We supply network operators who link switches in separate buildings over single-mode fibre. We need our own 40G QSFP+ LR4 transceiver, a pluggable optical module, at 100,000 a year.

1. **Signal:** 41.25 Gb/s over 10 km, at 1271, 1291, 1311 and 1331 nm.
2. **Cage (SFF-8436, SFF-8661):** body 18.35 × 8.5 mm, 52.4 mm from front shoulder to tip. Stop face 4.2 mm before the tip, with a tab recess of at least 10.6 × 1.2 mm. Latch shoulders 29.6 mm before the stop.
3. **Host connector:** card edge 16.4 × 1.0 mm, 38 pads at 0.8 mm, underside 2.25 mm above the body's underside, end 2.5 mm past the stop.
4. **Fibre (duplex LC, IEC 61754-20):** ports 4.65 to 4.75 mm square, 6.25 mm apart. Mating plane 9.9 mm behind the catch. Each plug presses with up to 10 N.
5. **Outside the cage:** at most 20 mm long when closed and 20 mm wide. Never more than 3.4 mm above or 1.6 mm below the body.
6. **Holding:** resist a 90 N pull, and survive the 125 N at which the cage may give way.
7. **Removal:** by one finger, without tools, under 30 N. The two cage flaps resist release with up to 20 N together. It must not unlatch while a fibre is plugged in.
8. **Insertion:** under 40 N.
9. **Power and heat:** 2.5 W at most from 3.3 V; case 0 to 70 °C. The host's heat sink rides on a flat roof at least 13 mm wide.
10. **Electrical:** circuit ground isolated from the case; radio noise kept inside.
11. **Mass:** at most 50 g.
12. **Cost:** housing and latch parts at most 4 dollars a set, after tooling.

We have board assembly, optical alignment, laser welding and test lines. Our suppliers offer machining, sheet-metal work, castings, extrusions, plastics and rubber moulding, wire parts, plating, circuit boards, optical units and standard hardware.

---

Positions are in mm: x from the centreline, y back from the port face, z up from the underside of the nose.

## What the cage and the finger demand

1. **Three loads size the metalwork.** The cage can pull 125 N on the latch shoulders. A finger can pull 30 N on the handle. The flaps resist release with 20 N, or 10 N a side.
2. **The standards fix both ends.** The body runs from y 18.8 to 71.2, with its stop at 67.0 and its latch shoulders at 37.4. The freedom lies inside it and in the nose.

## One casting for everything that must line up

3. **The shell holds ports, shoulders and stop together.** Two halves split through the ports would make each port's size depend on two parts and a seam. Here the front 9 mm of both ports is in one piece, and a cover closes the underside behind them.
4. **Both castings are nickel-plated zinc.** Milling would spend the 4 dollars on machine time. Aluminium would be lighter, but 50 g does not require it, and zinc suits thin walls and fine draft better. Each port starts 4.74 square and narrows by 2 × 9 × tan 0.2° = 0.06, so as drawn these 9 mm stay within 4.65 to 4.75 after plating. Behind them the ports draw downward. A draft of 0.6° there would narrow them by 2 × 4.74 × tan 0.6° = 0.10, the whole tolerance, so they take 0.2° as well.
5. **The cover is a channel between its screws.** Pads and gaskets push it with an estimated 13 N over a 37 mm span. A flat 0.8 plate would bow about 0.17 mm. Side walls up to z 6.65 raise its stiffness over fifty times and cut the bow to about 0.003 mm.
6. **Four M1.6 screws close the case.** They have about 3 mm of thread in the shell's bosses. The rear heads sit 0.1 above the body's underside, clear of the cage.

## A latch that a plugged fibre should block

7. **The flaps bear on the casting.** If they bore on the moving latch, every tug would load thin sheet. Each side has two shoulder lands 1.65 tall. Even if a flap catches only 0.25 of their depth, 125 / (4 × 1.65 × 0.25) = 76 MPa, which zinc carries, as it yields above 200.
8. **The handle is a swinging bail.** A pull strap long enough to reach past the plugs would break the 20 mm limit, and it would work with the fibre in. The bail's grip swings down in front of the ports, where a plug stands in its way. At 20° the slider has moved only 0.3 mm, and a flap needs about 0.9 mm, reached near 37°.
9. **A leaning cam slot drives the slider.** Pins on the bail, 3.9 mm from its pivot, run in slots that lean 13°. A 55° swing gives 1.82 mm of travel. An upright slot would give 2.4 mm and start moving the slider eight times faster. The leaning slot almost dwells when shut, so the slider can hardly push the bail open.
10. **The finger force is modest.** At full swing the slider moves 3.4 mm per radian, and the grip stands 6.6 mm above the pivot. That takes 20 × 3.4 / 6.6 = 10 N before friction.
11. **Slider and bail are half-hard 304 strip, 0.4 and 0.6 thick.** A 12 mm wide finger pulling 30 N on the open bail bends its 2.1 × 0.6 waist to about 650 MPa, with no help counted from the grip. Annealed strip would yield; this strip yields at 760 MPa.
12. **There is no return spring.** The cam drives the slider both ways, and dimples hold the bail shut. This saves parts, but the user must close the bail to latch the module.
13. **The nose stacks outward.** The port block ends at x 7.5, the slider at 8.15, the bail at 8.85 and the pivot heads at 9.4. The pivots sit at z 1.8, so their holes pass 0.4 below the port floors.

## Optics that float, fibres that do not

14. **Sealed transmitter and receiver units are bought.** Each handles four wavelengths on one fibre. Their cases are isolated from signal ground.
15. **Of the optics, only the receptacles are clamped.** Bolting the optical boxes down as well would force any alignment offset into the welds. Instead, each receptacle's flange sits in a groove and takes the plug's 10 N, while the box floats between soft pads. A focus ring joins the two after alignment. Flexible tails with slack loops reach the board.
16. **Crush ribs take up tolerance.** The cover's ribs overlap the barrels and the card by 0.03 and press them against the shell. A card thinner than 0.97 keeps up to 0.07 of play, which pads and gaskets must steady.

## Heat up, noise in

17. **The roof is the heat path.** Pads 1.0 thick are squeezed to 0.8. At 3 W/mK, the top of the 0.8 W laser driver, under its 4 × 4 pad, runs 0.8 × 0.0008 / (3 × 0.000016) = 13 K above the shell. The 0.6 W transmitter on a 4 × 8 pad runs 5 K above it.
18. **Silicone closes the seams.** Conductive gaskets seal round the receptacles and along the cover. The strips against the card are an insulating absorber, because they touch its circuits.

## How each family is made

- **Shell:** hot-chamber die casting, with slides for the ports and both sides; then drilled, reamed, tapped, tumbled and plated. Its deep recesses have draft.
- **Cover:** die casting in an open-and-shut die, with cored screw holes; plated.
- **Slider, bail:** progressive dies; one thickness each and bend radii of one thickness.
- **Grip:** flame-rated nylon moulded over the bail, keyed through two holes.
- **Pins:** cold-headed stainless wire with rolled knurls.
- **Receptacles, stub holders, focus rings:** turned from stainless bar; press seats reamed.
- **Board:** eight-layer laminate with hard-gold fingers and a bevelled edge.
- **Port gasket:** transfer moulded. **Seam beads:** dispensed on the cover. **Card strips and pads:** cut from sheet or strip.
- **Bought:** optical units with tails, fibre stubs, split sleeves, chips, screws.

## Assembly, from the light path outward

1. Press each stub into its holder, add the sleeve, and press the holder into the receptacle. Align to the lit optical unit and weld the focus ring.
2. Reflow the board, solder the tails, and push the port gasket over the receptacles.
3. Stick four pads and a card strip into the upturned shell. Lower board and optics in.
4. Fit the cover with its pads, strip and beads; drive four screws.
5. Mould the grip on the bail, set the slider inside, and press in the drive pins.
6. Push the latch on from the front and press in the pivot pins.
7. Load firmware, calibrate and test. The controller for it isn't in the model yet.

## Check against the brief

1. **Signal:** to be tested. The board must be checked against the pinouts of the chips finally bought.
2. **Cage sizes:** met; 18.35 × 8.5, 52.4 from shoulder to tip, stop and shoulders in place. The tab has 15.5 × 1.8.
3. **Card edge:** outline met; 16.4 × 1.0, 2.5 past the stop and 2.25 above the body's underside. The 38 pads are to be checked in the board's artwork.
4. **LC ports:** spacing of 6.25 and mating plane 9.9 behind the catch are met. Each flange takes the plug's 10 N at under 4 MPa; the stubs' press fits must be push-tested. The front 9 mm are about 4.66 to 4.72 after plating. That leaves 0.01 for casting tolerance, so their size isn't shown until the cores are corrected to measured castings. Behind that, the side walls start 4.74 apart at the cover's ledge and narrow by 2 × 5.47 × tan 0.2° = 0.04, which leaves about 4.68 to 4.72 after plating, so the drawn size lies within the limits there. With so little draft the shell may leave its die less easily, so trial castings must show that these walls come out unscored.
5. **Outside the cage:** met. Length and width are 18.8 each. Through the swing the bail reaches 3.25 above and 1.44 below the body. The 0.05 of play at its pivots can add to either, which makes 3.30 and 1.49. The nose and the slider's base lie lowest, at 1.50, or 1.55 with the slider's play. The limits of 3.4 and 1.6 are why the grip is only 1.7 thick and the toes of the bail legs are rounded to 1.8. A grip 0.1 thicker would reach 3.40 and leave the upper limit no room for moulding tolerance; toes rounded to 1.5 would reach 1.61 and miss the lower one by 0.01.
6. **Holding:** shoulder stress is low; the pull with real cages is to be tested.
7. **Removal:** no tools. That a plug stops the bail short of 37° isn't shown; the grip's swing must be drawn against a plug with its lever pressed down. About 10 N plus friction and detent; to be tested.
8. **Insertion:** to be tested. The bevelled card edge and the slider arms, which lie within the body's width, serve it.
9. **Power and heat:** the optical units and two main chips take 2.2 W, leaving 0.3 W for the rest; to be tested. With the case at 70 °C the driver's top reaches 83 °C and the transmitter's 75 °C; their ratings must cover that and the rise inside them. The flat roof is met, at 15.8 wide or more.
10. **Isolation and noise:** isolation is designed in; both are to be tested.
11. **Mass:** estimated at 45 g with the optical units reckoned as solid metal, and about 2.4 g less at their 1.6 g each; to be weighed.
12. **Cost:** not costed; suppliers must quote the set before release. Casting, progressive dies, headed pins and only four screws serve it.

design.py (build123d, millimetres) builds the pieces and their assembly, and ends with product, the parts list, where each made piece names the folder of its shop programs. Its other words: bodies: what moves as one, the first standing still; joins: how the copies of a body hold; joints: a tree, each at 0 in the pose drawn; holds_by: the pair that keeps a setting, or hand, or load; flexible: thin and springy; stops: copies that meet at the end of a range; loops: pins that close a linkage; order: each copy with the way it comes from, and how far; show: about six seconds of the product at work; stands: false if it is held, hung or bolted down; mounted: what a wall, door or bench holds; along: threaded on before the wire is fixed; part_of: the larger machine; in_place: wound, tied or threaded where it sits; limbs: a latch, tab or flap that bends as part of its piece; yearly: how many are made in a year; spec: the ratings, loads, sizes and flows of such a product; tools: tool points with their payload.

FILE: design.py
"""40G QSFP+ LR4 transceiver with a bail latch. The fibre end is at y = 0 and faces -y; the nose stands on z = 0."""
from math import copysign, cos, radians, sin, tan

from build123d import *


# Body: QSFP+ module, SFF-8661
WIDTH, HEIGHT, BOTTOM, EDGE_R = 18.35, 8.5, 1.5, 0.25
HALF, TOP = WIDTH / 2, BOTTOM + HEIGHT
NOSE_Y, NOSE_TOP = 18.8, 10.8
STOP_Y = NOSE_Y + 48.2  # the face that meets the cage's tab
TIP_Y, LATCH_Y, CARD_Y = STOP_Y + 4.2, STOP_Y - 29.6, STOP_Y + 2.5
WALL_END, SHELF_Z, SHELF_TOP, EAR = 63.1, 7.5, 8.2, 0.6
KEY_X, KEY_Y, RIGHT_EAR_Y = 6.9, 50.3, 68.2  # key recess in the roof
SIGHT_X, SIGHT_Y, SIGHT = 6.35, 68.7, 1.9  # windows in the shelf over the card
PIT_Y, PIT = 60, (0.6, 1.2, 0.3)
LIP_HALF, LIP_Y, LIP_TOP, LIP_LEAD = 6.8, 68.5, 2.1, (0.5, 0.3)  # the cover's lip under the card, and its lead into the cage
DRAFT, FINE_DRAFT, PLAY, GAP = 1.5, 0.6, 0.05, 0.1

# Port block: LC duplex, IEC 61754-20
BLOCK_HALF, BLOCK_Y, BLOCK_Z = 7.5, 9, 0.5
LC_X, LC_Z, LC_PORT, FERRULE_D = 6.25 / 2, 5.2, 4.69, 1.25
MOUTH, PORT_DRAFT, PORT_LEAD = LC_PORT + PLAY, 0.2, 0.1  # draft and nickel stay within the standard's 4.65 to 4.75
RAIL_TOP, RAIL_GAP, CAP_Y, CAP_Z, CAP_GAP = 8.4, 3.5, 2.7, 10, 2.7  # slot for the plug's lever, and the cap that its ears catch behind
RAMP_Y, RAMP_TOP, RAMP_R = 1.2, 10.2, 4
CLIP_HALF, CLIP_H, CLIP_DEPTH = 2.95, 1.2, 1.5  # notches for the duplex clip
CATCH_Y, WINDOW_L = 4.8, 2.4  # the plug's latch ears rise into this window
STUB_Y, BACK_Y = CATCH_Y + 9.9, CATCH_Y + 8.8  # mating plane and rear wall of a port

# Inside of the castings, screws and gaskets
LEDGE_Z, REAR_LEDGE_Z, FLOOR_Z, COVER_HALF = 2.1, 2.6, 2.3, 8.1
CHANNEL_HALF, CHANNEL_IN, CHANNEL_Y, CHANNEL_END, CHANNEL_TOP = 7.15, 6.48, 18.6, 50, 6.65  # between its screws the cover is a channel
SILL_Y, SILL_Z = 19.6, 3.1  # the sill ties the channel to the cover's nose
ROOM_HALF, ROOM_Y, ROOM_END, ROOM_TOP, PORT_TOP = 6.5, 17.5, 60.9, 9.1, 9.6
SLOT_HALF, SLOT_Y, SLOT_END, SLOT_LEAD, SADDLE_Z = 5.3, 14.3, 15.8, 0.2, 4  # groove for the receptacles' flanges
SEAT_HALF, SEAT_Y, RAIL_W, RELIEF = 7.5, 49, 0.6, 0.3  # the board's edges lie between seat and rails; the rear walls stand off its tracks
RIB_W, RIB_L, PINCH = 0.3, 0.6, 0.03  # the screws crush the cover's ribs on the board and the receptacles, and clamp them to the shell
RIB_YS, REST_Y, REST_W = (51.7, 56.4), 41.2, 0.6  # ribs under the board, close on both sides of each rear screw, and the rests under its front end
PEDESTAL_HALF, PEDESTAL_L, REAR_HALF, ROOT_R = 5.4, 4.6, 6.25, 0.4
SCREW_X, NOSE_SCREW_Y, REAR_SCREW_Y, BOSS_D = 6.2, 16.9, 54, 3
SCREW_D, SCREW_PITCH, SCREW_L, HEAD_D, HEAD_H = 1.6, 0.35, 4, 2.4, 0.5
TAP_DEPTH, DRILL_DEPTH = 3.7, 4.3
SCREWS = [(s * SCREW_X, y, z) for y, z in ((NOSE_SCREW_Y, LEDGE_Z), (REAR_SCREW_Y, REAR_LEDGE_Z)) for s in (-1, 1)]  # the foot of each boss
SCREW_GRIP = 1
STRIP, STRIP_GAP, STRIP_END = (13, 1.3, 1), 0.8, WALL_END - 0.7  # flat strips over and under the card, squeezed 20%
STRIP_Y = (ROOM_END + STRIP_END) / 2
SEAM_W, SEAM_H, SEAM_L, SEAM_Z = 0.6, 0.6, 31, CHANNEL_TOP + 0.45  # a bead on each wall of the channel, squeezed 25%
SEAM_X, SEAM_Y = CHANNEL_IN + SEAM_W / 2, (CHANNEL_Y + CHANNEL_END) / 2
GASKET, BEAD_H, GASKET_LEAD, GASKET_ROOM = (10.4, 4.6, 0.9), 0.3, 0.3, 4.3  # the castings squeeze its edges, the flanges its beads

# Latch
SHEET, BAIL_SHEET = 0.4, 0.6  # slider and bail; each is bent on a radius of its thickness
TEMPER = "half hard, ASTM A666, yield 760 MPa"  # the strip of both
SLIDER_X, BAIL_X, ARM_X, DIP_X, TONGUE_X = 7.75, 8.25, 8.65, 7.85, 8.75  # inner faces; the arm lies deeper than its tongue, clear of a long flap's root
ARM_Z, ARM_H, TONGUE_H, ARM_GAP = 5.55, 5.5, 2.2, 0.15
SLIDER_Y, PLATE_END, PLATE_TOP, PLATE_R = 1.4, 8.8, 10.5, 2.3
JOG_Y, DIP_Y, LIFT_Y, ARM_END, TONGUE_END = 9.4, 32.7, LATCH_Y + 0.2, 36.9, 39.5  # the arm dips into the latch pocket and rises again as a ramp
POCKET_X, SHOULDER_LEAD = 7.9, (0.15, 0.85)  # the dip slides on the pocket's floor; a lifted flap leaves the shoulder over its lead of 10 degrees
ARM_PRELOAD = 1  # degrees by which each arm is bent further in than it lies, so that its tip cannot catch the cage's mouth
PIVOT_Y, PIVOT_Z, PIVOT_D, PIVOT_HEAD = 3.5, 1.8, 1.5, 2.2
SHANK_D, KNURL_D, SHANK_L, PIN_HOLE_DEPTH = 1.2, 1.28, 1.6, 2.1  # knurled shank in a reamed hole
DRIVE_Y, DRIVE_Z, DRIVE_HEAD, PIN_HEAD_H = 7.3, 2.8, 1.8, 0.45
DRIVE_D, DRIVE_L, DRIVE_HOLE, DRIVE_KNURL = 1.3, 0.65, 1.35, 1.43  # the end that runs in the cam slot, and the knurled neck in the bail's hole
SWING, CAM_LEAN = 55, 13
DETENT_Y, DETENT_Z, DIMPLE_D, DIMPLE_H = 5, 8.8, 0.9, 0.25  # the slider's dimples click into slots in the bail and hold it shut
DETENT_SLOT_L, DETENT_SLOT_W = 2.5, 1.3
LEAN_Z, LEAN = 5, 3  # behind the slider's plates the port block leans in, so that the dimples can give way
LEG_Y, LEG_Z, LEG_TOP, LEG_CORNER, TOE_R, HEEL_R = 1.7, 0.1, 10.8, 1.8, 1.8, 3
GRIP_HALF, GRIP_Z, GRIP_H = 9.3, 11.1, 1.7
GRIP_Y, GRIP_END, WAIST_Y, WAIST_END = 1.4, 4.8, 3.1, 5.8
SCOOP_X, LOBE_X, LOBE_Y, LOBE_FOOT = 6.2, 4.7, 6.9, 6.9
BAR_Z, SKIN, KEY_HOLE = GRIP_Z + (GRIP_H - BAIL_SHEET) / 2, 0.3, (4.4, 4.5, 1)  # crossbar, the plastic over its edges, and its key holes


def swung(angle):
    """Where the drive pin stands when the bail has swung by angle."""
    y, z, a = DRIVE_Y - PIVOT_Y, DRIVE_Z - PIVOT_Z, radians(angle)
    return PIVOT_Y + y * cos(a) - z * sin(a), PIVOT_Z + y * sin(a) + z * cos(a)


CAM_END_Z = swung(SWING)[1]
CAM_END_Y = DRIVE_Y - (CAM_END_Z - DRIVE_Z) * tan(radians(CAM_LEAN))
STROKE = CAM_END_Y - swung(SWING)[0]
ARM_PATH = [(x + SHEET / 2, y) for x, y in ((SLIDER_X, 0), (SLIDER_X, JOG_Y), (ARM_X, JOG_Y + ARM_X - SLIDER_X), (ARM_X, DIP_Y),
                                            (DIP_X, LIFT_Y), (TONGUE_X, LIFT_Y + TONGUE_X - DIP_X), (TONGUE_X, TONGUE_END + 1))]

# Optics
BARREL_D, BARREL_Y, MOUTH_D = 2.9, 10.4, 1.9
SADDLE_R = BARREL_D / 2 + PLAY  # the crown of the shell's saddle sets the optical axis, and its flanks stand clear; the box floats between two pads
LIP_D, LIP_L, BORE_D = 1.4, 1.35, 1.7  # the lip keeps the sleeve in when a plug is pulled
FLANGE_D, FLANGE_L, FOOT_D, FOOT_L, FOOT_Y = 4, 0.8, 2.87, 1.6, 19.4
SOCKET_D, HOLDER_D, HOLDER_L, STUB_HOLE = 2, 2.03, 2.4, 1.24  # the stub is pressed into its holder, and that to the bottom of the foot's socket
SLEEVE_D, SLEEVE_BORE, SLEEVE_L, SLEEVE_Y = 1.62, 1.246, 5, 11.9
STUB_L, STUB_ANGLE = 4.8, 8  # its inner end is polished aslant, so that it sends no light back
FOCUS_D, FOCUS_BORE, FOCUS_L = 3.6, 2.9, 1.6  # the focus ring slides on the foot and across the box until it is welded
BOX_Y, BOX_W, BOX_L, BOX_H, WINDOW_Z, TERRACE = 20, 5.6, 12, 5.2, 2.1, (5.2, 1.4, 1)
FLEX_W, FLEX_T, FLEX_R, FLEX_END = 5.2, 0.12, 0.8, 38.3
FLEX_LOOP = (33.8, 35, 36.3, 1.1)  # foot, crest and landing of each tail's slack loop, and its height
OPTICS_PAD, CHIP_PAD, PAD_GAP, PAD_R = (4, 8, 1), (4, 4, 1), 0.8, 0.5

# Board: QSFP+ card edge, SFF-8661. Its ground is isolated from the case, as SFF-8436 asks
CARD_W, BOARD_T, BOARD_Z, CARD_BEVEL = 16.4, 1, BOTTOM + 2.25, 0.3
BOARD_TOP = BOARD_Z + BOARD_T
BOARD_Y, BOARD_NECK, NOTCH_W = 36.2, 6.3, 3.15  # the notches locate it on the rear bosses
CHIP_Y, CHIP = 43.7, (4, 4, 0.9)
PEDESTAL_Z = BOARD_TOP + CHIP[2] + PAD_GAP

ON_FLOOR = (Align.CENTER, Align.CENTER, Align.MIN)
HANGING = (Align.CENTER, Align.CENTER, Align.MAX)


def both_sides(points):
    """A closed outline from its right half."""
    return [*points, *[(-x, y) for x, y in reversed(points) if x]]


def across(y):
    """The plane at y, drawn in x and z; it extrudes toward the front."""
    return Plane.XZ.offset(-y)


def block(x0, x1, y0, y1, z0, z1, draft=0, radius=0, mode=Mode.ADD):
    """A block that narrows from z0 to z1 by its draft; the radius rounds all edges but those of its base."""
    with BuildPart(mode=Mode.PRIVATE) as solid:
        with BuildSketch(Plane.XY.offset(z0)):
            with Locations(((x0 + x1) / 2, (y0 + y1) / 2)):
                Rectangle(x1 - x0, y1 - y0)
        extrude(amount=z1 - z0, taper=draft)
        if radius:
            fillet(solid.edges().filter_by(lambda e: abs(e.center().Z - z0) > 0.01), radius)
    add(solid.part, mode=mode)


def at_corner(sketch, *points):
    return [v for v in sketch.vertices() if any(abs(v.X - x) + abs(v.Y - y) < 1e-4 for x, y in points)]


def lc_port():
    """The room of one LC port, drawn out to the front: plug frame, lever slot, ear pocket and clip notches."""
    floor = LC_Z - MOUTH / 2
    with BuildPart() as port:
        for side, depth, draft in ((MOUTH, BLOCK_Y, PORT_DRAFT), (MOUTH + 2 * PORT_LEAD, 2 * PORT_LEAD, 35)):
            with BuildSketch(across(0)) as mouth:
                with Locations((0, LC_Z)):
                    Rectangle(side, side)
                fillet(mouth.vertices().group_by(Axis.Y)[-1], 0.35)
            extrude(amount=-depth, taper=draft)
        for width, z0, z1, depth in ((RAIL_GAP, LC_Z, CAP_Z, BLOCK_Y), (MOUTH, RAIL_TOP, CAP_Z, CATCH_Y), (MOUTH, RAIL_TOP, NOSE_TOP + 1, CAP_Y), (CAP_GAP, LC_Z, NOSE_TOP + 1, CATCH_Y)):
            with BuildSketch(across(0)):
                with Locations((0, (z0 + z1) / 2)):
                    Rectangle(width, z1 - z0)
            extrude(amount=-depth, taper=FINE_DRAFT)
        with BuildSketch(Plane.XY.offset(floor + PLAY)):
            Polygon(*both_sides([(CLIP_HALF, 0), (CLIP_HALF - 0.1, CLIP_DEPTH / 2), (LC_PORT / 2, CLIP_DEPTH)]), align=None)
        extrude(amount=CLIP_H)
    return port.part


def latch_channel():
    """The right side's channel for the slider's arm, with the pocket and shoulders that the cage's flap catches."""
    floor, (lead_x, lead_y) = ARM_X - GAP, SHOULDER_LEAD
    with BuildPart() as channel:
        with BuildSketch(Plane.XY.offset(ARM_Z)):
            Polygon((BLOCK_HALF, BLOCK_Y), (HALF, BLOCK_Y), (HALF, LATCH_Y + lead_y), (HALF - lead_x, LATCH_Y), (POCKET_X, LATCH_Y), (POCKET_X, LIFT_Y - STROKE - 0.6),
                    (floor, DIP_Y - STROKE - 0.3), (floor, JOG_Y + 0.2 + floor - BLOCK_HALF), (BLOCK_HALF, JOG_Y + 0.2), align=None)
        extrude(amount=ARM_H / 2 + ARM_GAP, both=True)
        block(POCKET_X, HALF, LATCH_Y, TONGUE_END + 0.4, ARM_Z - TONGUE_H / 2 - ARM_GAP, ARM_Z + TONGUE_H / 2 + ARM_GAP)
        with BuildSketch(across(BLOCK_Y)):
            Polygon((BLOCK_HALF, LEAN_Z), (HALF, LEAN_Z), (HALF, NOSE_TOP), (BLOCK_HALF - (NOSE_TOP - LEAN_Z) * tan(radians(LEAN)), NOSE_TOP), align=None)
        extrude(amount=BLOCK_Y - RAMP_Y)
    return channel.part


def cover_plan(play):
    """Wide at the screws, and as narrow as its channel between them."""
    half, waist, front, corner = COVER_HALF + play, CHANNEL_HALF + play, BLOCK_Y + GAP - play, 1.3
    return both_sides([(half - corner, front), (half, front + corner), (half, NOSE_Y + play), (waist, NOSE_Y + play), (waist, SEAT_Y - play), (half, SEAT_Y - play), (half, WALL_END + play)])


def shell_casting():
    """The shell before it is drilled."""
    port, channel = lc_port(), latch_channel()
    with BuildPart() as shell:
        # Body, nose and port block
        for y0, y1, z0, z1 in ((NOSE_Y, TIP_Y, BOTTOM, TOP), (BLOCK_Y, NOSE_Y, 0, NOSE_TOP)):
            with BuildSketch(across(y1)):
                with Locations((0, (z0 + z1) / 2)):
                    RectangleRounded(WIDTH, z1 - z0, EDGE_R)
            extrude(amount=y1 - y0)
        with BuildPart() as ports:
            with BuildSketch(across(BLOCK_Y)) as face:
                Polygon(*both_sides([(BLOCK_HALF, BLOCK_Z), (BLOCK_HALF, NOSE_TOP)]), align=None)
                fillet(face.vertices().group_by(Axis.Y)[-1], 0.6)
                fillet(face.vertices().group_by(Axis.Y)[0], SHEET)
            extrude(amount=BLOCK_Y)
            foot = (RAMP_Y, RAIL_TOP + RAMP_Y * tan(radians(FINE_DRAFT)))
            with BuildSketch(Plane.YZ):
                with BuildLine():
                    Polyline((CAP_Y, RAMP_TOP), (CAP_Y, NOSE_TOP), (0, NOSE_TOP), (0, RAIL_TOP), foot)
                    RadiusArc(foot, (CAP_Y, RAMP_TOP), RAMP_R)
                make_face()
            extrude(amount=HALF, both=True, mode=Mode.SUBTRACT)
            with BuildSketch() as plan:
                Polygon(*both_sides([(BLOCK_HALF, 0), (BLOCK_HALF, BLOCK_Y)]), align=None)
                fillet(plan.vertices().group_by(Axis.Y)[0], EDGE_R)
            extrude(amount=NOSE_TOP, mode=Mode.INTERSECT)
        # Latch channels and LC ports
        add([channel, channel.mirror(Plane.YZ)], mode=Mode.SUBTRACT)
        for x in (-LC_X, LC_X):
            add(port.moved(Pos(x, 0, 0)), mode=Mode.SUBTRACT)
            block(x - MOUTH / 2, x + MOUTH / 2, CATCH_Y - PLAY, CATCH_Y + WINDOW_L, NOSE_TOP, LC_Z + 2, FINE_DRAFT, mode=Mode.SUBTRACT)
        # Underside: rebate for the cover, rooms for its channel, the optics and the board
        with BuildSketch(Plane.XY.offset(LEDGE_Z)):
            Polygon(*cover_plan(GAP), align=None)
        extrude(amount=-LEDGE_Z, taper=-DRAFT, mode=Mode.SUBTRACT)
        for half, y0, y1, top, draft, radius in ((CHANNEL_HALF + GAP, CHANNEL_Y - GAP, CHANNEL_END + GAP, SEAM_Z, FINE_DRAFT, 0),
                                                 (COVER_HALF + GAP, SEAT_Y - GAP, WALL_END + GAP, REAR_LEDGE_Z, DRAFT, 0),
                                                 (SEAT_HALF + PLAY, SEAT_Y - GAP, WALL_END + GAP, BOARD_TOP, FINE_DRAFT, 0),
                                                 (SEAT_HALF - RAIL_W + PLAY, SEAT_Y, ROOM_END, SEAM_Z, DRAFT, ROOT_R),
                                                 (ROOM_HALF, ROOM_Y, CHIP_Y - PEDESTAL_L / 2, ROOM_TOP, DRAFT, ROOT_R),
                                                 (REAR_HALF, CHIP_Y + PEDESTAL_L / 2, ROOM_END, ROOM_TOP, DRAFT, ROOT_R)):
            block(-half, half, y0, y1, LEDGE_Z, top, draft, radius, Mode.SUBTRACT)
        block(-PEDESTAL_HALF, PEDESTAL_HALF, CHIP_Y - PEDESTAL_L / 2, CHIP_Y + PEDESTAL_L / 2, SEAM_Z, PEDESTAL_Z, DRAFT)
        for end, depth in ((WALL_END + GAP, RELIEF), (STRIP_END, STRIP_GAP)):
            block(-STRIP[0] / 2 - GAP, STRIP[0] / 2 + GAP, ROOM_END - 1, end, BOARD_TOP, BOARD_TOP + depth, DRAFT, mode=Mode.SUBTRACT)
        for x, y, z in SCREWS:
            with BuildSketch(Plane.XY.offset(z)):
                SlotCenterPoint((copysign(SCREW_X + 0.3, x), y), (x, y), BOSS_D)
            extrude(amount=ROOM_TOP - z, taper=-FINE_DRAFT)
        # Groove of the port gasket with its funnel; rear ends of the ports, and the saddles of the receptacles
        block(-SLOT_HALF, SLOT_HALF, SLOT_Y - PLAY, SLOT_END + PLAY, LEDGE_Z, LC_Z + GASKET_ROOM / 2, FINE_DRAFT, mode=Mode.SUBTRACT)
        block(-SLOT_HALF, SLOT_HALF, SLOT_Y - PLAY - SLOT_LEAD, SLOT_END + PLAY + SLOT_LEAD, LEDGE_Z, LEDGE_Z + 1, 15, mode=Mode.SUBTRACT)
        for x in (-LC_X, LC_X):
            for width, top, draft in ((MOUTH, LC_Z + MOUTH / 2, PORT_DRAFT), (RAIL_GAP, PORT_TOP, FINE_DRAFT)):
                block(x - width / 2, x + width / 2, BLOCK_Y - GAP, BACK_Y, LEDGE_Z, top, draft, mode=Mode.SUBTRACT)
            with BuildSketch(across(ROOM_Y + 0.5)):
                with Locations((x, LC_Z + BARREL_D / 2 - SADDLE_R)):
                    Circle(SADDLE_R)
                    Polygon(*both_sides([(SADDLE_R + PLAY, LEDGE_Z - LC_Z), (SADDLE_R, 0)]), align=None)
            extrude(amount=ROOM_Y + 1 - BACK_Y, mode=Mode.SUBTRACT)
        # Tail: open under the shelf, stop face between two ears, key recess on the right, sight holes over the fingers
        with BuildSketch(Plane.YZ) as side:
            Polygon((0, 0), (WALL_END - SHELF_Z * tan(radians(FINE_DRAFT)), 0), (WALL_END, SHELF_Z), (TIP_Y, SHELF_Z), (TIP_Y, TOP), (STOP_Y, TOP), (STOP_Y, NOSE_TOP), (0, NOSE_TOP), align=None)
            fillet(at_corner(side, (TIP_Y, TOP)), 0.5)
        extrude(amount=WIDTH, both=True, mode=Mode.INTERSECT)
        with BuildSketch() as outline:
            Polygon(*both_sides([(HALF, 0), (HALF, TIP_Y)]), align=None)
            fillet(outline.vertices().group_by(Axis.Y)[-1], EDGE_R)
        extrude(amount=NOSE_TOP, mode=Mode.INTERSECT)
        inner = HALF - EAR
        with BuildSketch(Plane.XY.offset(SHELF_TOP)) as recess:
            Polygon((-inner, STOP_Y), (KEY_X, STOP_Y), (KEY_X, KEY_Y), (inner, KEY_Y), (inner, TIP_Y), (-inner, TIP_Y), align=None)
            fillet(at_corner(recess, (-inner, STOP_Y), (KEY_X, KEY_Y)), 0.6)
        extrude(amount=TOP - SHELF_TOP, mode=Mode.SUBTRACT)
        with BuildSketch(Plane.YZ.offset(inner)) as notch:
            Polygon((KEY_Y, SHELF_TOP), (RIGHT_EAR_Y, SHELF_TOP), (RIGHT_EAR_Y, TOP), (KEY_Y, TOP), align=None)
            fillet(at_corner(notch, (RIGHT_EAR_Y, SHELF_TOP)), 1.2)
        extrude(amount=EAR, mode=Mode.SUBTRACT)
        with BuildSketch(Plane.XY.offset(SHELF_Z)):
            with Locations((-SIGHT_X, SIGHT_Y), (SIGHT_X, SIGHT_Y)):
                RectangleRounded(SIGHT, SIGHT, 0.5)
        extrude(amount=SHELF_TOP - SHELF_Z, mode=Mode.SUBTRACT)
        with Locations((KEY_X + PIT[0] / 2, PIT_Y, SHELF_TOP)):
            Box(*PIT, align=HANGING, mode=Mode.SUBTRACT)
    return shell.part


def drilled(d, depth):
    """A drilled hole with its point, from z = 0 upward."""
    with BuildPart() as hole:
        with BuildSketch(Plane.XZ):
            Polygon((0, 0), (d / 2, 0), (d / 2, depth), (0, depth + d / 2 / tan(radians(59))), align=None)
        revolve(axis=Axis.Z)
    return hole.part

def make_shell():
    casting, core_hole, pin_hole = shell_casting(), drilled(SCREW_D - SCREW_PITCH, DRILL_DEPTH), drilled(SHANK_D, PIN_HOLE_DEPTH)
    with BuildPart() as shell:
        add(casting)
        with Locations(*SCREWS):
            add(core_hole, mode=Mode.SUBTRACT)
            Cylinder(SCREW_D / 2, TAP_DEPTH, align=ON_FLOOR, mode=Mode.SUBTRACT)
        with Locations(*[Location((s * BLOCK_HALF, PIVOT_Y, PIVOT_Z), (0, -s * 90, 0)) for s in (-1, 1)]):
            add(pin_hole, mode=Mode.SUBTRACT)
    return shell.part

def make_cover():
    """Closes the underside."""
    rail, saddle, bed = SEAT_HALF - GAP - PLAY, SADDLE_R - GAP, LC_Z - GASKET_ROOM / 2
    with BuildPart() as cover:
        with BuildSketch(Plane.XY.offset(LEDGE_Z)):
            Polygon(*cover_plan(0), align=None)
        extrude(amount=-LEDGE_Z, taper=DRAFT)
        block(-HALF, HALF, NOSE_Y - GAP, LIP_Y, 0, BOTTOM, DRAFT, mode=Mode.SUBTRACT)
        with BuildPart() as lip:
            with BuildSketch(Plane.XY.offset(BOTTOM)) as plan:
                Polygon(*both_sides([(LIP_HALF, WALL_END - 1), (LIP_HALF, LIP_Y)]), align=None)
                fillet(plan.vertices().group_by(Axis.Y)[-1], 0.5)
            extrude(amount=LIP_TOP - BOTTOM)
            with BuildSketch(Plane.YZ):
                Polygon((LIP_Y - LIP_LEAD[0], BOTTOM), (LIP_Y, BOTTOM), (LIP_Y, BOTTOM + LIP_LEAD[1]), align=None)
            extrude(amount=LIP_HALF, both=True, mode=Mode.SUBTRACT)
        # Channel with its sill, and the rests for the board's front end
        block(-CHANNEL_HALF, CHANNEL_HALF, CHANNEL_Y, CHANNEL_END, LEDGE_Z, CHANNEL_TOP, FINE_DRAFT)
        for y, floor in ((ROOM_Y, SILL_Z), (SILL_Y, FLOOR_Z)):
            block(-CHANNEL_IN, CHANNEL_IN, y, CHANNEL_END + 1, CHANNEL_TOP, floor, FINE_DRAFT, ROOT_R, Mode.SUBTRACT)
        for x in (-CHANNEL_IN, CHANNEL_IN):
            block(x - REST_W, x + REST_W, REST_Y - REST_W, REST_Y + REST_W, FLOOR_Z, BOARD_Z, DRAFT)
        # Rear plate; rails with crush ribs for the board; bed and lip for the card gasket
        block(-COVER_HALF, COVER_HALF, SEAT_Y, WALL_END, LEDGE_Z, REAR_LEDGE_Z, DRAFT)
        for x in (RAIL_W / 2 - rail, rail - RAIL_W / 2):
            for y0, y1 in ((SEAT_Y + PLAY, REAR_SCREW_Y - BOSS_D / 2 - 2 * GAP), (REAR_SCREW_Y + BOSS_D / 2 + 2 * GAP, WALL_END - PLAY)):
                block(x - RAIL_W / 2 - PLAY, x + RAIL_W / 2 + PLAY, y0, y1, REAR_LEDGE_Z, BOARD_Z - GAP, DRAFT)
            for y in RIB_YS:
                block(x - RIB_W / 2, x + RIB_W / 2, y - RIB_L / 2, y + RIB_L / 2, BOARD_Z - GAP, BOARD_Z + PINCH, DRAFT)
        for y, depth in ((ROOM_END, STRIP_GAP), (STRIP_END, RELIEF)):
            block(-rail + GAP, rail - GAP, y, WALL_END - PLAY, REAR_LEDGE_Z, BOARD_Z - depth, DRAFT)
        # Rear floors of the ports; bed of the port gasket; lower saddles with their crush ribs
        block(2 * GAP - SLOT_HALF, SLOT_HALF - 2 * GAP, SLOT_Y + GAP, SLOT_END - GAP, LEDGE_Z, bed, DRAFT)
        for x in (-LC_X, LC_X):
            block(x - MOUTH / 2 + GAP, x + MOUTH / 2 - GAP, BLOCK_Y + GAP, BACK_Y - GAP, LEDGE_Z, LC_Z - MOUTH / 2, DRAFT)
            block(x - saddle, x + saddle, BACK_Y - 1, SLOT_Y, LEDGE_Z, LC_Z - MOUTH / 2, DRAFT)
            block(x - saddle, x + saddle, BACK_Y + PLAY, CHANNEL_Y + GAP, LEDGE_Z, bed, DRAFT)
            for y0, y1 in ((BACK_Y, SLOT_Y), (SLOT_END + 2 * GAP, ROOM_Y)):
                block(x - saddle, x + saddle, y0, y1, LEDGE_Z, SADDLE_Z, FINE_DRAFT)
                with Locations(Location((x, y0, LC_Z), (-90, 0, 0))):
                    Cylinder(SADDLE_R + GAP, y1 - y0, align=ON_FLOOR, mode=Mode.SUBTRACT)
                block(x - RIB_W / 2, x + RIB_W / 2, y1 - PLAY - RIB_L, y1 - PLAY, bed, LC_Z - BARREL_D / 2 + PINCH)
        # Cored, countersunk screw holes
        rim, hole = HEAD_D / 2 + PLAY, SCREW_D / 2 + GAP
        for x, y, z in SCREWS:
            cone = z - SCREW_GRIP + HEAD_H - (HEAD_D - SCREW_D) / 2 - PLAY
            with BuildSketch(Plane.XZ.offset(-y)):
                Polygon((x, 0), (x + rim + PLAY, 0), (x + rim, cone), (x + hole + PLAY / 2, cone + rim - hole - PLAY / 2), (x + hole, z), (x, z), align=None)
            revolve(axis=Axis((x, y, 0), (0, 0, 1)), mode=Mode.SUBTRACT)
    return cover.part


def sheet_u(half, knee, way, t):
    """The base of a U of sheet with its two bends, in x and z: inner half width, the height where the legs begin, the way (1, -1) from there to the base, and thickness."""
    with BuildSketch() as u:
        with Locations((0, knee - way)):
            RectangleRounded(2 * (half + t), 2 * (1 + 2 * t), 2 * t)
            RectangleRounded(2 * half, 2 * (1 + t), t, mode=Mode.SUBTRACT)
        with Locations((0, knee + way)):
            Rectangle(WIDTH, 2, mode=Mode.INTERSECT)
    return u.sketch


def slider_side(foot):
    """One plate with its arm, in y and z, from the height foot upward."""
    low, high = ARM_Z - ARM_H / 2, ARM_Z + ARM_H / 2
    with BuildSketch() as side:
        Polygon((SLIDER_Y, foot), (PLATE_END, foot), (PLATE_END, low), (ARM_END, low), (ARM_END, ARM_Z - TONGUE_H / 2), (TONGUE_END, ARM_Z - TONGUE_H / 2),
                (TONGUE_END, ARM_Z + TONGUE_H / 2), (ARM_END, ARM_Z + TONGUE_H / 2), (ARM_END, high), (PLATE_END, high), (PLATE_END, PLATE_TOP), (SLIDER_Y, PLATE_TOP), align=None)
        fillet(at_corner(side, (SLIDER_Y, PLATE_TOP)), PLATE_R)
        fillet(at_corner(side, (PLATE_END, PLATE_TOP)), 1.5)
        fillet(side.vertices().filter_by(lambda v: v.X > PLATE_END - 0.01 and low - 0.01 < v.Y < high + 0.01), SHEET / 2)
        # Cam slot of the drive pin
        with BuildLine(mode=Mode.PRIVATE) as cam:
            Line((DRIVE_Y, DRIVE_Z), (CAM_END_Y, CAM_END_Z))
        SlotArc(cam.wire(), DRIVE_D + GAP, mode=Mode.SUBTRACT)
    return side.sketch


PIVOT_WINDOW = (PIVOT_Y - PIVOT_D / 2, PIVOT_Y + PIVOT_D / 2 + STROKE, PIVOT_Z + (PIVOT_D + GAP) / 2)  # front, rear, top; its ends stop the slider
WINDOW_FOOT = SLIDER_X - SHEET - 1


def make_slider():
    knee = 2 * SHEET
    side, u = slider_side(knee), sheet_u(SLIDER_X, knee, -1, SHEET)
    front, rear, top = PIVOT_WINDOW
    with BuildPart() as slider:
        with BuildSketch():
            with BuildLine():
                FilletPolyline(*ARM_PATH, radius=1.5 * SHEET)
            trace(line_width=SHEET)
        extrude(amount=PLATE_TOP)
        with BuildSketch(Plane.YZ):
            add(side)
        extrude(amount=WIDTH, mode=Mode.INTERSECT)
        for x, mode in ((SLIDER_X + SHEET, Mode.ADD), (SLIDER_X, Mode.SUBTRACT)):
            with Locations(Location((x, DETENT_Y, DETENT_Z), (0, 90, 0))):
                Cone(DIMPLE_D / 2 + DIMPLE_H, DIMPLE_D / 2, DIMPLE_H, align=ON_FLOOR, mode=mode)
        mirror(about=Plane.YZ)
        with BuildSketch(across(PLATE_END)):
            add(u)
        extrude(amount=PLATE_END - SLIDER_Y)
        # The pivot windows run right through the bends
        with BuildSketch(Plane.YZ.offset(WINDOW_FOOT), Plane.YZ.offset(-WINDOW_FOOT - 3)) as window:
            Polygon((front, 0), (rear, 0), (rear, top), (front, top), align=None)
            fillet(window.vertices().group_by(Axis.Y)[-1], SHEET)
        extrude(amount=3, mode=Mode.SUBTRACT)
    return slider.part


def grip_plan(inset=0):
    """The grip's wavy outline in x and y; with an inset, that of the crossbar inside it."""
    front, rear, foot = GRIP_Y + inset, GRIP_END - inset, LOBE_FOOT - inset / 2
    with BuildSketch() as plan:
        with BuildLine():
            Spline((0, WAIST_Y + inset), (SCOOP_X / 2, WAIST_Y + inset - 0.6), (SCOOP_X + 0.6, front), tangents=((1, 0), (1, 0)))
            Polyline((SCOOP_X + 0.6, front), (GRIP_HALF, front), (GRIP_HALF, rear), (foot, rear))
            Spline((foot, rear), (LOBE_X + 1.2 - inset, LOBE_Y - 0.6 - inset / 2), (LOBE_X - inset / 2, LOBE_Y - inset), (LOBE_X / 2, WAIST_END + 0.35 - inset), (0, WAIST_END - inset), tangents=((-1, 1), (-1, 0)))
            mirror(about=Plane.YZ)
        make_face()
    return plan.sketch


def bail_leg(top):
    """One leg in y and z, up to the height top."""
    neck = GRIP_END - SKIN
    with BuildSketch() as leg:
        Polygon((LEG_Y, LEG_Z), (BLOCK_Y, LEG_Z), (BLOCK_Y, LEG_TOP - LEG_CORNER), (BLOCK_Y - LEG_CORNER, LEG_TOP), (neck, LEG_TOP), (neck, top), (LEG_Y, top), align=None)
        fillet(at_corner(leg, (LEG_Y, LEG_Z)), TOE_R)
        fillet(at_corner(leg, (BLOCK_Y, LEG_Z)), HEEL_R)
        fillet(at_corner(leg, (BLOCK_Y, LEG_TOP - LEG_CORNER), (BLOCK_Y - LEG_CORNER, LEG_TOP), (neck, LEG_TOP)), 0.2)
        for place, d in (((PIVOT_Y, PIVOT_Z), PIVOT_D + GAP), ((DRIVE_Y, DRIVE_Z), DRIVE_HOLE)):
            with Locations(place):
                Circle(d / 2, mode=Mode.SUBTRACT)
        with Locations((DETENT_Y, DETENT_Z)):
            SlotOverall(DETENT_SLOT_L, DETENT_SLOT_W, rotation=90, mode=Mode.SUBTRACT)
    return leg.sketch


def make_bail():
    knee = BAR_Z - BAIL_SHEET
    plan, leg, u = grip_plan(SKIN), bail_leg(knee), sheet_u(BAIL_X, knee, 1, BAIL_SHEET)
    with BuildPart() as bail:
        with BuildSketch(across(BLOCK_Y)):
            add(u)
        extrude(amount=BLOCK_Y)
        with BuildSketch():
            add(plan)
            with Locations((-KEY_HOLE[0], KEY_HOLE[1]), KEY_HOLE[:2]):
                Circle(KEY_HOLE[2] / 2, mode=Mode.SUBTRACT)
        extrude(amount=GRIP_Z + GRIP_H, mode=Mode.INTERSECT)
        with BuildSketch(Plane.YZ.offset(BAIL_X), Plane.YZ.offset(-BAIL_X - BAIL_SHEET)):
            add(leg)
        extrude(amount=BAIL_SHEET)
    return bail.part


def grip_body():
    plan = grip_plan()
    with BuildPart() as grip:
        with BuildSketch(Plane.XY.offset(GRIP_Z)) as outline:
            add(plan)
            fillet(outline.vertices().filter_by(lambda v: abs(v.X) > LOBE_FOOT - 0.01), 0.5)
        extrude(amount=GRIP_H)
        fillet(grip.edges().group_by(Axis.Z)[-1] + grip.edges().group_by(Axis.Z)[0], EDGE_R)
    return grip.part


def make_grip():
    body, bail = grip_body(), make_bail()
    with BuildPart() as grip:
        add(body)
        add(bail, mode=Mode.SUBTRACT)
    return grip.part


def revolved(profile):
    with BuildPart() as piece:
        with BuildSketch(Plane.XZ):
            Polygon(*profile, align=None)
        revolve(axis=Axis.Z)
    return piece.part


def pin_head(d, z):
    """The outline of a pin's head with broken edges, from z up to the axis."""
    return [(d / 2, z), (d / 2, z + PIN_HEAD_H - 0.15), (d / 2 - 0.15, z + PIN_HEAD_H), (0, z + PIN_HEAD_H)]


PIVOT_L = BAIL_X + BAIL_SHEET + GAP - BLOCK_HALF
PIVOT_PROFILE = [(0, -SHANK_L), (SHANK_D / 2 - 0.1, -SHANK_L), (KNURL_D / 2, 0.3 - SHANK_L), (KNURL_D / 2, 0), (PIVOT_D / 2, 0), (PIVOT_D / 2, PIVOT_L), *pin_head(PIVOT_HEAD, PIVOT_L)]
DRIVE_PROFILE = [(0, -DRIVE_L), (DRIVE_D / 2 - 0.1, -DRIVE_L), (DRIVE_D / 2, 0.1 - DRIVE_L), (DRIVE_D / 2, 0),
                 (DRIVE_KNURL / 2, 0.1), (DRIVE_KNURL / 2, BAIL_SHEET), *pin_head(DRIVE_HEAD, BAIL_SHEET)]


def make_pivot_pin():
    """Its shoulder seats on the port block, so that the bail stays free under its head."""
    return revolved(PIVOT_PROFILE)


def make_drive_pin():
    """Pressed through the bail into the cam slot, up to its head; nothing bears on its running end meanwhile."""
    return revolved(DRIVE_PROFILE)


# The receptacle's axis is z, with its mouth at z = 0 and its foot toward -z.
FLANGE_Z, RECEPTACLE_L = BARREL_Y - SLOT_END + FLANGE_L, FOOT_Y - BARREL_Y
RECEPTACLE_OUTSIDE = [(BARREL_D / 2 - 0.1, 0), (BARREL_D / 2, -0.1), (BARREL_D / 2, FLANGE_Z), (FLANGE_D / 2, FLANGE_Z), (FLANGE_D / 2, FLANGE_Z - FLANGE_L), (BARREL_D / 2, FLANGE_Z - FLANGE_L),
                      (BARREL_D / 2, FOOT_L - RECEPTACLE_L), (FOOT_D / 2, FOOT_L - RECEPTACLE_L), (FOOT_D / 2, -RECEPTACLE_L)]


def make_receptacle():
    """Drilled from the foot, so that a lip stays at the mouth."""
    point, socket = 1 / (2 * tan(radians(70))), HOLDER_L - RECEPTACLE_L
    return revolved([*RECEPTACLE_OUTSIDE, (SOCKET_D / 2, -RECEPTACLE_L), (SOCKET_D / 2, socket), (BORE_D / 2, socket),
                     (BORE_D / 2, -LIP_L - (BORE_D - LIP_D) * point), (LIP_D / 2, -LIP_L), (LIP_D / 2, (LIP_D - MOUTH_D) / 2), (MOUTH_D / 2, 0)])


def make_stub_holder():
    """Carries the fibre stub and shuts the sleeve in"""
    return revolved([(STUB_HOLE / 2, 0), (STUB_HOLE / 2, -HOLDER_L), (HOLDER_D / 2, -HOLDER_L), (HOLDER_D / 2, -0.1), (HOLDER_D / 2 - 0.05, 0)])


def make_focus_ring():
    """With the lasers lit, the fibre is brought to the focus in x, y and z; then the ring is welded to foot and box"""
    return revolved([(FOCUS_BORE / 2, 0), (FOCUS_BORE / 2, -FOCUS_L), (FOCUS_D / 2, -FOCUS_L), (FOCUS_D / 2, 0)])


def make_split_sleeve():
    with BuildPart() as sleeve:
        with BuildSketch():
            Circle(SLEEVE_D / 2)
            Circle(SLEEVE_BORE / 2, mode=Mode.SUBTRACT)
            Rectangle(0.2, SLEEVE_D, align=(Align.CENTER, Align.MIN), mode=Mode.SUBTRACT)
        extrude(amount=-SLEEVE_L)
    return sleeve.part


def make_stub_ferrule():
    blank = revolved([(0, 0), (0, -STUB_L - 1), (FERRULE_D / 2, -STUB_L - 1), (FERRULE_D / 2, -0.15), (FERRULE_D / 2 - 0.15, 0)])
    with BuildPart() as stub:
        add(blank)
        split(bisect_by=Plane.XY.offset(-STUB_L).rotated((STUB_ANGLE, 0, 0)))
    return stub.part


def make_optical_box():
    """A sealed TOSA or ROSA: the middle of its window at the origin, its ceramic terrace at the rear."""
    with BuildPart() as box:
        with BuildSketch(Plane.XY.offset(-WINDOW_Z)):
            with Locations((0, BOX_L / 2)):
                RectangleRounded(BOX_W, BOX_L, 0.6)
        extrude(amount=BOX_H)
        with Locations((0, BOX_L + TERRACE[1] / 2, 0)):
            Box(*TERRACE)
        with Locations(Rot(-90, 0, 0)):
            Cylinder(0.65, 0.5, align=ON_FLOOR, mode=Mode.SUBTRACT)
    return box.part


def make_flex(side):
    """A tail of the optical unit with its slack loop: the fast lanes to the board's top (1), supply and monitors to its underside (-1)."""
    foot, crest, landing, height = FLEX_LOOP
    start, end = side * (TERRACE[2] + FLEX_T) / 2, BOARD_Z + BOARD_T / 2 - LC_Z + side * (BOARD_T + FLEX_T) / 2
    path = (BOX_Y + BOX_L + 0.2, start), (foot, start), (crest, side * (max(side * start, side * end) + height)), (landing, end), (FLEX_END, end)
    with BuildPart() as flex:
        with BuildSketch(Plane.YZ):
            with BuildLine():
                FilletPolyline(*[(y - BOX_Y, z) for y, z in path], radius=FLEX_R)
            trace(line_width=FLEX_T)
        extrude(amount=FLEX_W / 2, both=True)
    return flex.part


def board_plan():
    wide, step, shoulder = SEAT_HALF - GAP, CHANNEL_END + 0.3, WALL_END + GAP
    with BuildSketch() as plan:
        Polygon(*both_sides([(BOARD_NECK, BOARD_Y), (BOARD_NECK, step - 0.1), (wide, step + 0.7), (wide, shoulder - 0.1), (CARD_W / 2, shoulder + 0.7), (CARD_W / 2, CARD_Y - 0.4), (CARD_W / 2 - 0.4, CARD_Y)]), align=None)
        with Locations(*[(s * (SCREW_X + 2), REAR_SCREW_Y) for s in (-1, 1)]):
            SlotCenterToCenter(4, NOTCH_W, mode=Mode.SUBTRACT)
    return plan.sketch


def make_board():
    plan = board_plan()
    with BuildPart() as board:
        with BuildSketch():
            add(plan)
        extrude(amount=BOARD_T)
        chamfer(board.edges().filter_by(Axis.X).group_by(Axis.Y)[-1], CARD_BEVEL)
    return board.part


def slab(size, corner=PAD_R):
    with BuildPart() as piece:
        with BuildSketch():
            RectangleRounded(*size[:2], corner)
        extrude(amount=size[2])
    return piece.part


def make_chip():
    return slab(CHIP, 0.1)


def make_optics_pad():
    return slab(OPTICS_PAD)


def make_chip_pad():
    return slab(CHIP_PAD)


def make_port_gasket():
    """Closes the seam round both receptacles; its chamfered edge leads it into the groove"""
    with BuildPart() as gasket:
        with BuildSketch():
            RectangleRounded(*GASKET[:2], 0.8)
        extrude(amount=GASKET[2] - BEAD_H)
        chamfer(gasket.edges().group_by(Axis.Z)[0], GASKET_LEAD)
        with Locations((-LC_X, 0, GASKET[2] - BEAD_H), (LC_X, 0, GASKET[2] - BEAD_H)):
            Cylinder(FLANGE_D / 2, BEAD_H, align=ON_FLOOR)
        with Locations((-LC_X, 0), (LC_X, 0)):
            Hole(BARREL_D / 2)
    return gasket.part


def make_card_gasket():
    with BuildPart() as strip:
        Box(*STRIP)
    return strip.part


SEAM_SECTION = both_sides([(SEAM_W / 2, 0), (SEAM_W / 2, SEAM_H / 3), (SEAM_W / 5, SEAM_H)])


def make_seam_gasket():
    """Closes one long seam between cover and shell"""
    with BuildPart() as bead:
        with BuildSketch(Plane.XZ):
            Polygon(*SEAM_SECTION, align=None)
        extrude(amount=SEAM_L / 2, both=True)
    return bead.part

def make_screw():
    """Miniature countersunk screw, JCIS 10-70 No. 0: the top of its head at z = 0."""
    r = SCREW_D / 2
    body = revolved([(0, 0), (0, -SCREW_L), (r - 0.2, -SCREW_L), (r, 0.2 - SCREW_L), (r, -HEAD_H), (HEAD_D / 2, HEAD_D / 2 - r - HEAD_H), (HEAD_D / 2, 0)])
    with BuildPart() as screw:
        add(body)
        with BuildSketch(Plane.XZ, Plane.YZ):
            Polygon((-0.75, 0), (-0.25, -0.7), (0.25, -0.7), (0.75, 0), align=None)
        extrude(amount=0.17, both=True, mode=Mode.SUBTRACT)
    return screw.part

if __name__ == "__main__":
    SIDES, FORWARD, BACKWARD = (-1, 1), (90, 0, 0), (-90, 0, 0)
    box, flex, dc_flex, chip, receptacle, sleeve, stub = make_optical_box(), make_flex(1), make_flex(-1), make_chip(), make_receptacle(), make_split_sleeve(), make_stub_ferrule()
    optics_pad, chip_pad, strip, bead, screw = make_optics_pad(), make_chip_pad(), make_card_gasket(), make_seam_gasket(), make_screw()
    pivot_pin, drive_pin, holder, ring = make_pivot_pin(), make_drive_pin(), make_stub_holder(), make_focus_ring()
    assembly = Compound(children=[
        Location() * make_shell(),  # Shell-1
        Location() * make_cover(),  # Cover-1
        Location() * make_slider(),  # Latch slider-1
        Location() * make_bail(),  # Bail-1
        Location() * make_grip(),  # Grip-1
        *[Location((s * BLOCK_HALF, PIVOT_Y, PIVOT_Z), (0, s * 90, 0)) * pivot_pin for s in SIDES],  # Pivot pin
        *[Location((s * BAIL_X, DRIVE_Y, DRIVE_Z), (0, s * 90, 0)) * drive_pin for s in SIDES],  # Drive pin
        Location((0, 0, BOARD_Z)) * make_board(),  # Board-1
        Location((-LC_X, CHIP_Y, BOARD_TOP)) * chip,  # Laser driver-1
        Location((LC_X, CHIP_Y, BOARD_TOP)) * chip,  # Limiting amplifier-1
        Location((-LC_X, BOX_Y, LC_Z)) * box,  # TOSA-1
        Location((LC_X, BOX_Y, LC_Z)) * box,  # ROSA-1
        Location((-LC_X, BOX_Y, LC_Z)) * flex,  # TOSA flex-1
        Location((LC_X, BOX_Y, LC_Z)) * flex,  # ROSA flex-1
        Location((-LC_X, BOX_Y, LC_Z)) * dc_flex,  # TOSA DC flex-1
        Location((LC_X, BOX_Y, LC_Z)) * dc_flex,  # ROSA DC flex-1
        *[Location((s * LC_X, BARREL_Y, LC_Z), FORWARD) * receptacle for s in SIDES],  # Receptacle
        *[Location((s * LC_X, SLEEVE_Y, LC_Z), FORWARD) * sleeve for s in SIDES],  # Split sleeve
        *[Location((s * LC_X, STUB_Y, LC_Z), FORWARD) * stub for s in SIDES],  # Stub ferrule
        *[Location((s * LC_X, FOOT_Y - HOLDER_L, LC_Z), FORWARD) * holder for s in SIDES],  # Stub holder
        *[Location((s * LC_X, BOX_Y, LC_Z), BACKWARD) * ring for s in SIDES],  # Focus ring
        Location((0, SLOT_Y, LC_Z), BACKWARD) * make_port_gasket(),  # Port gasket-1
        *[Location((0, STRIP_Y, z)) * strip for z in (BOARD_TOP + STRIP_GAP - STRIP[2] / 2, BOARD_Z - STRIP_GAP + STRIP[2] / 2)],  # Card gasket
        *[Location((s * SEAM_X, SEAM_Y, CHANNEL_TOP)) * bead for s in SIDES],  # Seam gasket
        *[Location((s * LC_X, BOX_Y + BOX_L / 2, z)) * optics_pad for z in (ROOM_TOP - OPTICS_PAD[2], FLOOR_Z) for s in SIDES],  # Optics thermal pad
        *[Location((s * LC_X, CHIP_Y, PEDESTAL_Z - CHIP_PAD[2])) * chip_pad for s in SIDES],  # Chip thermal pad
        *[Location((x, y, z - SCREW_GRIP), (180, 0, 0)) * screw for x, y, z in SCREWS],  # Screw
    ])

TOSA = "4 x 10G CWDM DFB laser TOSA with isolator, 4 monitor diodes and two flex tails, case isolated from signal ground, 5.6 x 5.2 x 12, 0.6 W"
ROSA = "4 x 10G CWDM PIN-TIA ROSA with 4 RSSI outputs and two flex tails, case isolated from signal ground, 5.6 x 5.2 x 12, 0.4 W"
UP, DOWN, FRONT, REAR, LEFT, RIGHT = [0, 0, 1], [0, 0, -1], [0, -1, 0], [0, 1, 0], [-1, 0, 0], [1, 0, 0]


def optical_unit(name, n):
    return {"group": name, "steps": [
        {"put": [f"Receptacle-{n}"]},
        {"group": f"{name} stub", "steps": [
            {"put": [f"Stub holder-{n}"]},
            {"put": [f"Stub ferrule-{n}"], "from": FRONT, "travel": 4},  # pressed to the gauge of the mating plane
            {"put": [f"Split sleeve-{n}"], "from": FRONT, "travel": 4}]},
        {"put": [f"@{name} stub"], "from": REAR, "travel": 10},
        {"put": [f"Focus ring-{n}"], "from": REAR, "travel": 4},
        {"put": [f"{name}-1", f"{name} flex-1", f"{name} DC flex-1"], "from": REAR, "travel": 5}]}


product = {
    "name": "40G QSFP+ LR4 transceiver",
    "yearly": 100000,
    "pieces": {
        "Shell": {"folder": "shell", "material": "zinc", "finish": "nickel"},
        "Cover": {"folder": "cover", "material": "zinc", "finish": "nickel"},
        "Latch slider": {"folder": "slider", "material": "stainless steel 304", "temper": TEMPER, "finish": "stainless steel"},
        "Bail": {"folder": "bail", "material": "stainless steel 304", "temper": TEMPER, "finish": "stainless steel"},
        "Grip": {"folder": "grip", "material": "PA6 V0", "finish": "#2541b8 plastic"},
        "Pivot pin": {"folder": "pivot_pin", "material": "stainless steel 304", "finish": "stainless steel"},
        "Drive pin": {"folder": "drive_pin", "material": "stainless steel 304", "finish": "stainless steel"},
        "Receptacle": {"folder": "receptacle", "material": "stainless steel 304", "finish": "stainless steel"},
        "Stub holder": {"folder": "stub_holder", "material": "stainless steel 304", "finish": "stainless steel"},
        "Focus ring": {"folder": "focus_ring", "material": "stainless steel 304", "finish": "stainless steel"},
        "Board": {"folder": "board", "material": "FR4", "finish": "green plastic"},
        # Port and seam gaskets are filled with nickel-graphite, the card gaskets (as soft as the pads) with an insulating absorber, the pads (3 W/mK, 0.07 MPa at 20%) with alumina
        "Port gasket": {"folder": "port_gasket", "material": "silicone", "finish": "dark grey rubber"},
        "Card gasket": {"folder": "card_gasket", "material": "silicone", "finish": "dark grey rubber"},
        "Seam gasket": {"folder": "seam_gasket", "material": "silicone", "finish": "dark grey rubber"},
        "Optics thermal pad": {"folder": "optics_pad", "material": "silicone", "finish": "grey rubber"},
        "Chip thermal pad": {"folder": "chip_pad", "material": "silicone", "finish": "grey rubber"},
        "TOSA": {"bought": TOSA, "material": "Kovar nickel-cobalt steel", "finish": "gold", "grams": 1.6},
        "ROSA": {"bought": ROSA, "material": "Kovar nickel-cobalt steel", "finish": "gold", "grams": 1.6},
        **{f"{name} {tail}": {"bought": unit, "material": "polyimide and copper", "finish": "#c07820 plastic", "grams": 0.02, "flexible": True}
           for name, unit in (("TOSA", TOSA), ("ROSA", ROSA)) for tail in ("flex", "DC flex")},
        "Laser driver": {"bought": "quad 10G DFB laser driver chip with a bias sink and power loop for each lane, QFN-32 4 x 4, 3.3 V 0.8 W", "finish": "black plastic", "grams": 0.05},
        "Limiting amplifier": {"bought": "quad 10G limiting amplifier chip, QFN-32 4 x 4, 0.4 W", "finish": "black plastic", "grams": 0.05},
        "Split sleeve": {"bought": "zirconia LC split sleeve 1.246 x 1.62 x 5", "material": "ceramic", "finish": "white plastic", "grams": 0.02},
        "Stub ferrule": {"bought": "zirconia single-mode fibre stub 1.25 x 4.8, inner end polished at 8 degrees and AR coated", "material": "ceramic", "finish": "white plastic", "grams": 0.03},
        "Screw": {"bought": "countersunk cross-recess screw M1.6 x 4 with locking patch, JCIS 10-70 No. 0", "material": "stainless steel", "finish": "stainless steel", "grams": 0.07,
                  "threads": [{"male": True, "d": SCREW_D, "pitch": SCREW_PITCH, "from": [0, 0, -HEAD_H], "to": [0, 0, -SCREW_L]}]},
    },
    "bodies": {"frame": ["Shell-1"], "bail": ["Bail-1", "Grip-1", "Drive pin-1", "Drive pin-2"], "slider": ["Latch slider-1"]},
    # The four screws clamp the board and both receptacles between shell and cover.
    # Welds are laser spot welds. Pads hold by their tack, card gaskets by their adhesive backs, and seam gaskets cure on the cover
    "joins": [
        ["Grip-1", "Bail-1", "overmould"], ["Card gasket-1", "Shell-1", "glue"], ["Card gasket-2", "Cover-1", "glue"],
        *[[f"{part}-1", "Board-1", "solder"] for part in ("Laser driver", "Limiting amplifier", "TOSA flex", "ROSA flex", "TOSA DC flex", "ROSA DC flex")],
        *[join for n, unit in ((1, "TOSA"), (2, "ROSA")) for join in (
            [f"Drive pin-{n}", "Bail-1", "press"], [f"Pivot pin-{n}", "Shell-1", "press"],
            [f"Focus ring-{n}", f"Receptacle-{n}", "weld"], [f"Focus ring-{n}", f"{unit}-1", "weld"],
            [f"Stub holder-{n}", f"Receptacle-{n}", "press"], [f"Stub ferrule-{n}", f"Stub holder-{n}", "press"],
            [f"Split sleeve-{n}", f"Stub ferrule-{n}", "press"],  # the slit sleeve springs open and grips with about 2 N
            [f"Optics thermal pad-{n}", "Shell-1", "glue"], [f"Optics thermal pad-{n + 2}", "Cover-1", "glue"],
            [f"Chip thermal pad-{n}", "Shell-1", "glue"], [f"Seam gasket-{n}", "Cover-1", "glue"])],
    ],
    "joints": [
        {"name": "bail", "type": "hinge", "on": "frame", "moves": "bail", "at": [0, PIVOT_Y, PIVOT_Z], "axis": RIGHT, "range": [0, SWING], "holds_by": ["Latch slider-1", "Bail-1"]},
        {"name": "release", "type": "slide", "on": "frame", "moves": "slider", "at": [0, PIVOT_Y, ARM_Z], "axis": FRONT, "range": [0, STROKE]},
    ],
    "loops": [{"between": ["slider", "bail"], "type": "slot", "at": [0, DRIVE_Y, DRIVE_Z], "axis": RIGHT, "along": [0, -sin(radians(CAM_LEAN)), cos(radians(CAM_LEAN))]}],
    "stops": [
        {"joint": "bail", "at": 0, "between": ["Bail-1", "Shell-1"]},
        {"joint": "bail", "at": SWING, "between": ["Drive pin-1", "Latch slider-1"]},
        {"joint": "bail", "at": SWING, "between": ["Drive pin-2", "Latch slider-1"]},
        {"joint": "release", "at": 0, "between": ["Latch slider-1", "Pivot pin-1"]},
        {"joint": "release", "at": STROKE, "between": ["Latch slider-1", "Pivot pin-1"]},
    ],
    # The arms spring outward over the channel floors as the latch is pushed on
    "limbs": [{"name": name, "of": "Latch slider-1", "box": [[s * 8.4 - 1, 12, 0], [s * 8.4 + 1, TONGUE_END + 1, NOSE_TOP]], "at": [s * ARM_PATH[2][0], 12, ARM_Z], "axis": [0, 0, -s], "range": [0, 2.2]}
              for name, s in (("left arm", -1), ("right arm", 1))],
    "order": [
        {"put": ["Shell-1"]},
        {"put": ["Optics thermal pad-1", "Optics thermal pad-2", "Chip thermal pad-1", "Chip thermal pad-2", "Card gasket-1"], "from": DOWN, "travel": 12},
        {"group": "engine", "steps": [
            {"put": ["Board-1"]},
            {"put": ["Laser driver-1", "Limiting amplifier-1"], "from": UP, "travel": 5},
            optical_unit("TOSA", 1), {"put": ["@TOSA"], "from": FRONT, "travel": 5},
            optical_unit("ROSA", 2), {"put": ["@ROSA"], "from": FRONT, "travel": 30},
            {"put": ["Port gasket-1"], "from": FRONT, "travel": 8}]},
        {"put": ["@engine"], "from": DOWN, "travel": 12},
        {"group": "lid", "steps": [{"put": ["Cover-1"]}, {"put": ["Card gasket-2", "Seam gasket-1", "Seam gasket-2", "Optics thermal pad-3", "Optics thermal pad-4"], "from": UP, "travel": 8}]},
        {"put": ["@lid"], "from": DOWN, "travel": 8},
        {"put": [f"Screw-{n}" for n in (1, 2, 3, 4)], "from": DOWN, "travel": 8},
        {"group": "latch", "steps": [
            {"put": ["Bail-1"]},
            {"put": ["Grip-1"], "in_place": "poured"},  # injection moulded over the crossbar
            {"put": ["Latch slider-1"], "from": DOWN, "travel": 14},
            {"put": ["Drive pin-1"], "from": LEFT, "travel": 4},
            {"put": ["Drive pin-2"], "from": RIGHT, "travel": 4}]},
        {"put": ["@latch"], "from": FRONT, "travel": 42},
        {"put": ["Pivot pin-1"], "from": LEFT, "travel": 6},
        {"put": ["Pivot pin-2"], "from": RIGHT, "travel": 6},
    ],
    "show": [{"move": {"bail": SWING}, "seconds": 2}, {"move": {"bail": SWING}, "seconds": 1}, {"move": {"bail": 0}, "seconds": 2}, {"move": {"bail": 0}, "seconds": 1}],
    "stands": False, "mounted": ["Shell-1"], "part_of": "network switch",
    "spec": {
        "size": [72, 18.35, 13], "grams": 45, "volts": 3.3, "watts": 2.5,
        "mates": [["Shell-1", "QSFP module"], ["Shell-1", "LC adapter"]],
        "swap": {"pull": FRONT, "grip": "Grip-1", "release": "bail", "tools": False},
        "work": [{"drive": "bail", "by": "finger", "out": "release", "travel": 1.6, "newtons": 20}],
        "loads": [{"on": "Grip-1", "newtons": 30, "way": FRONT}],
    },
}
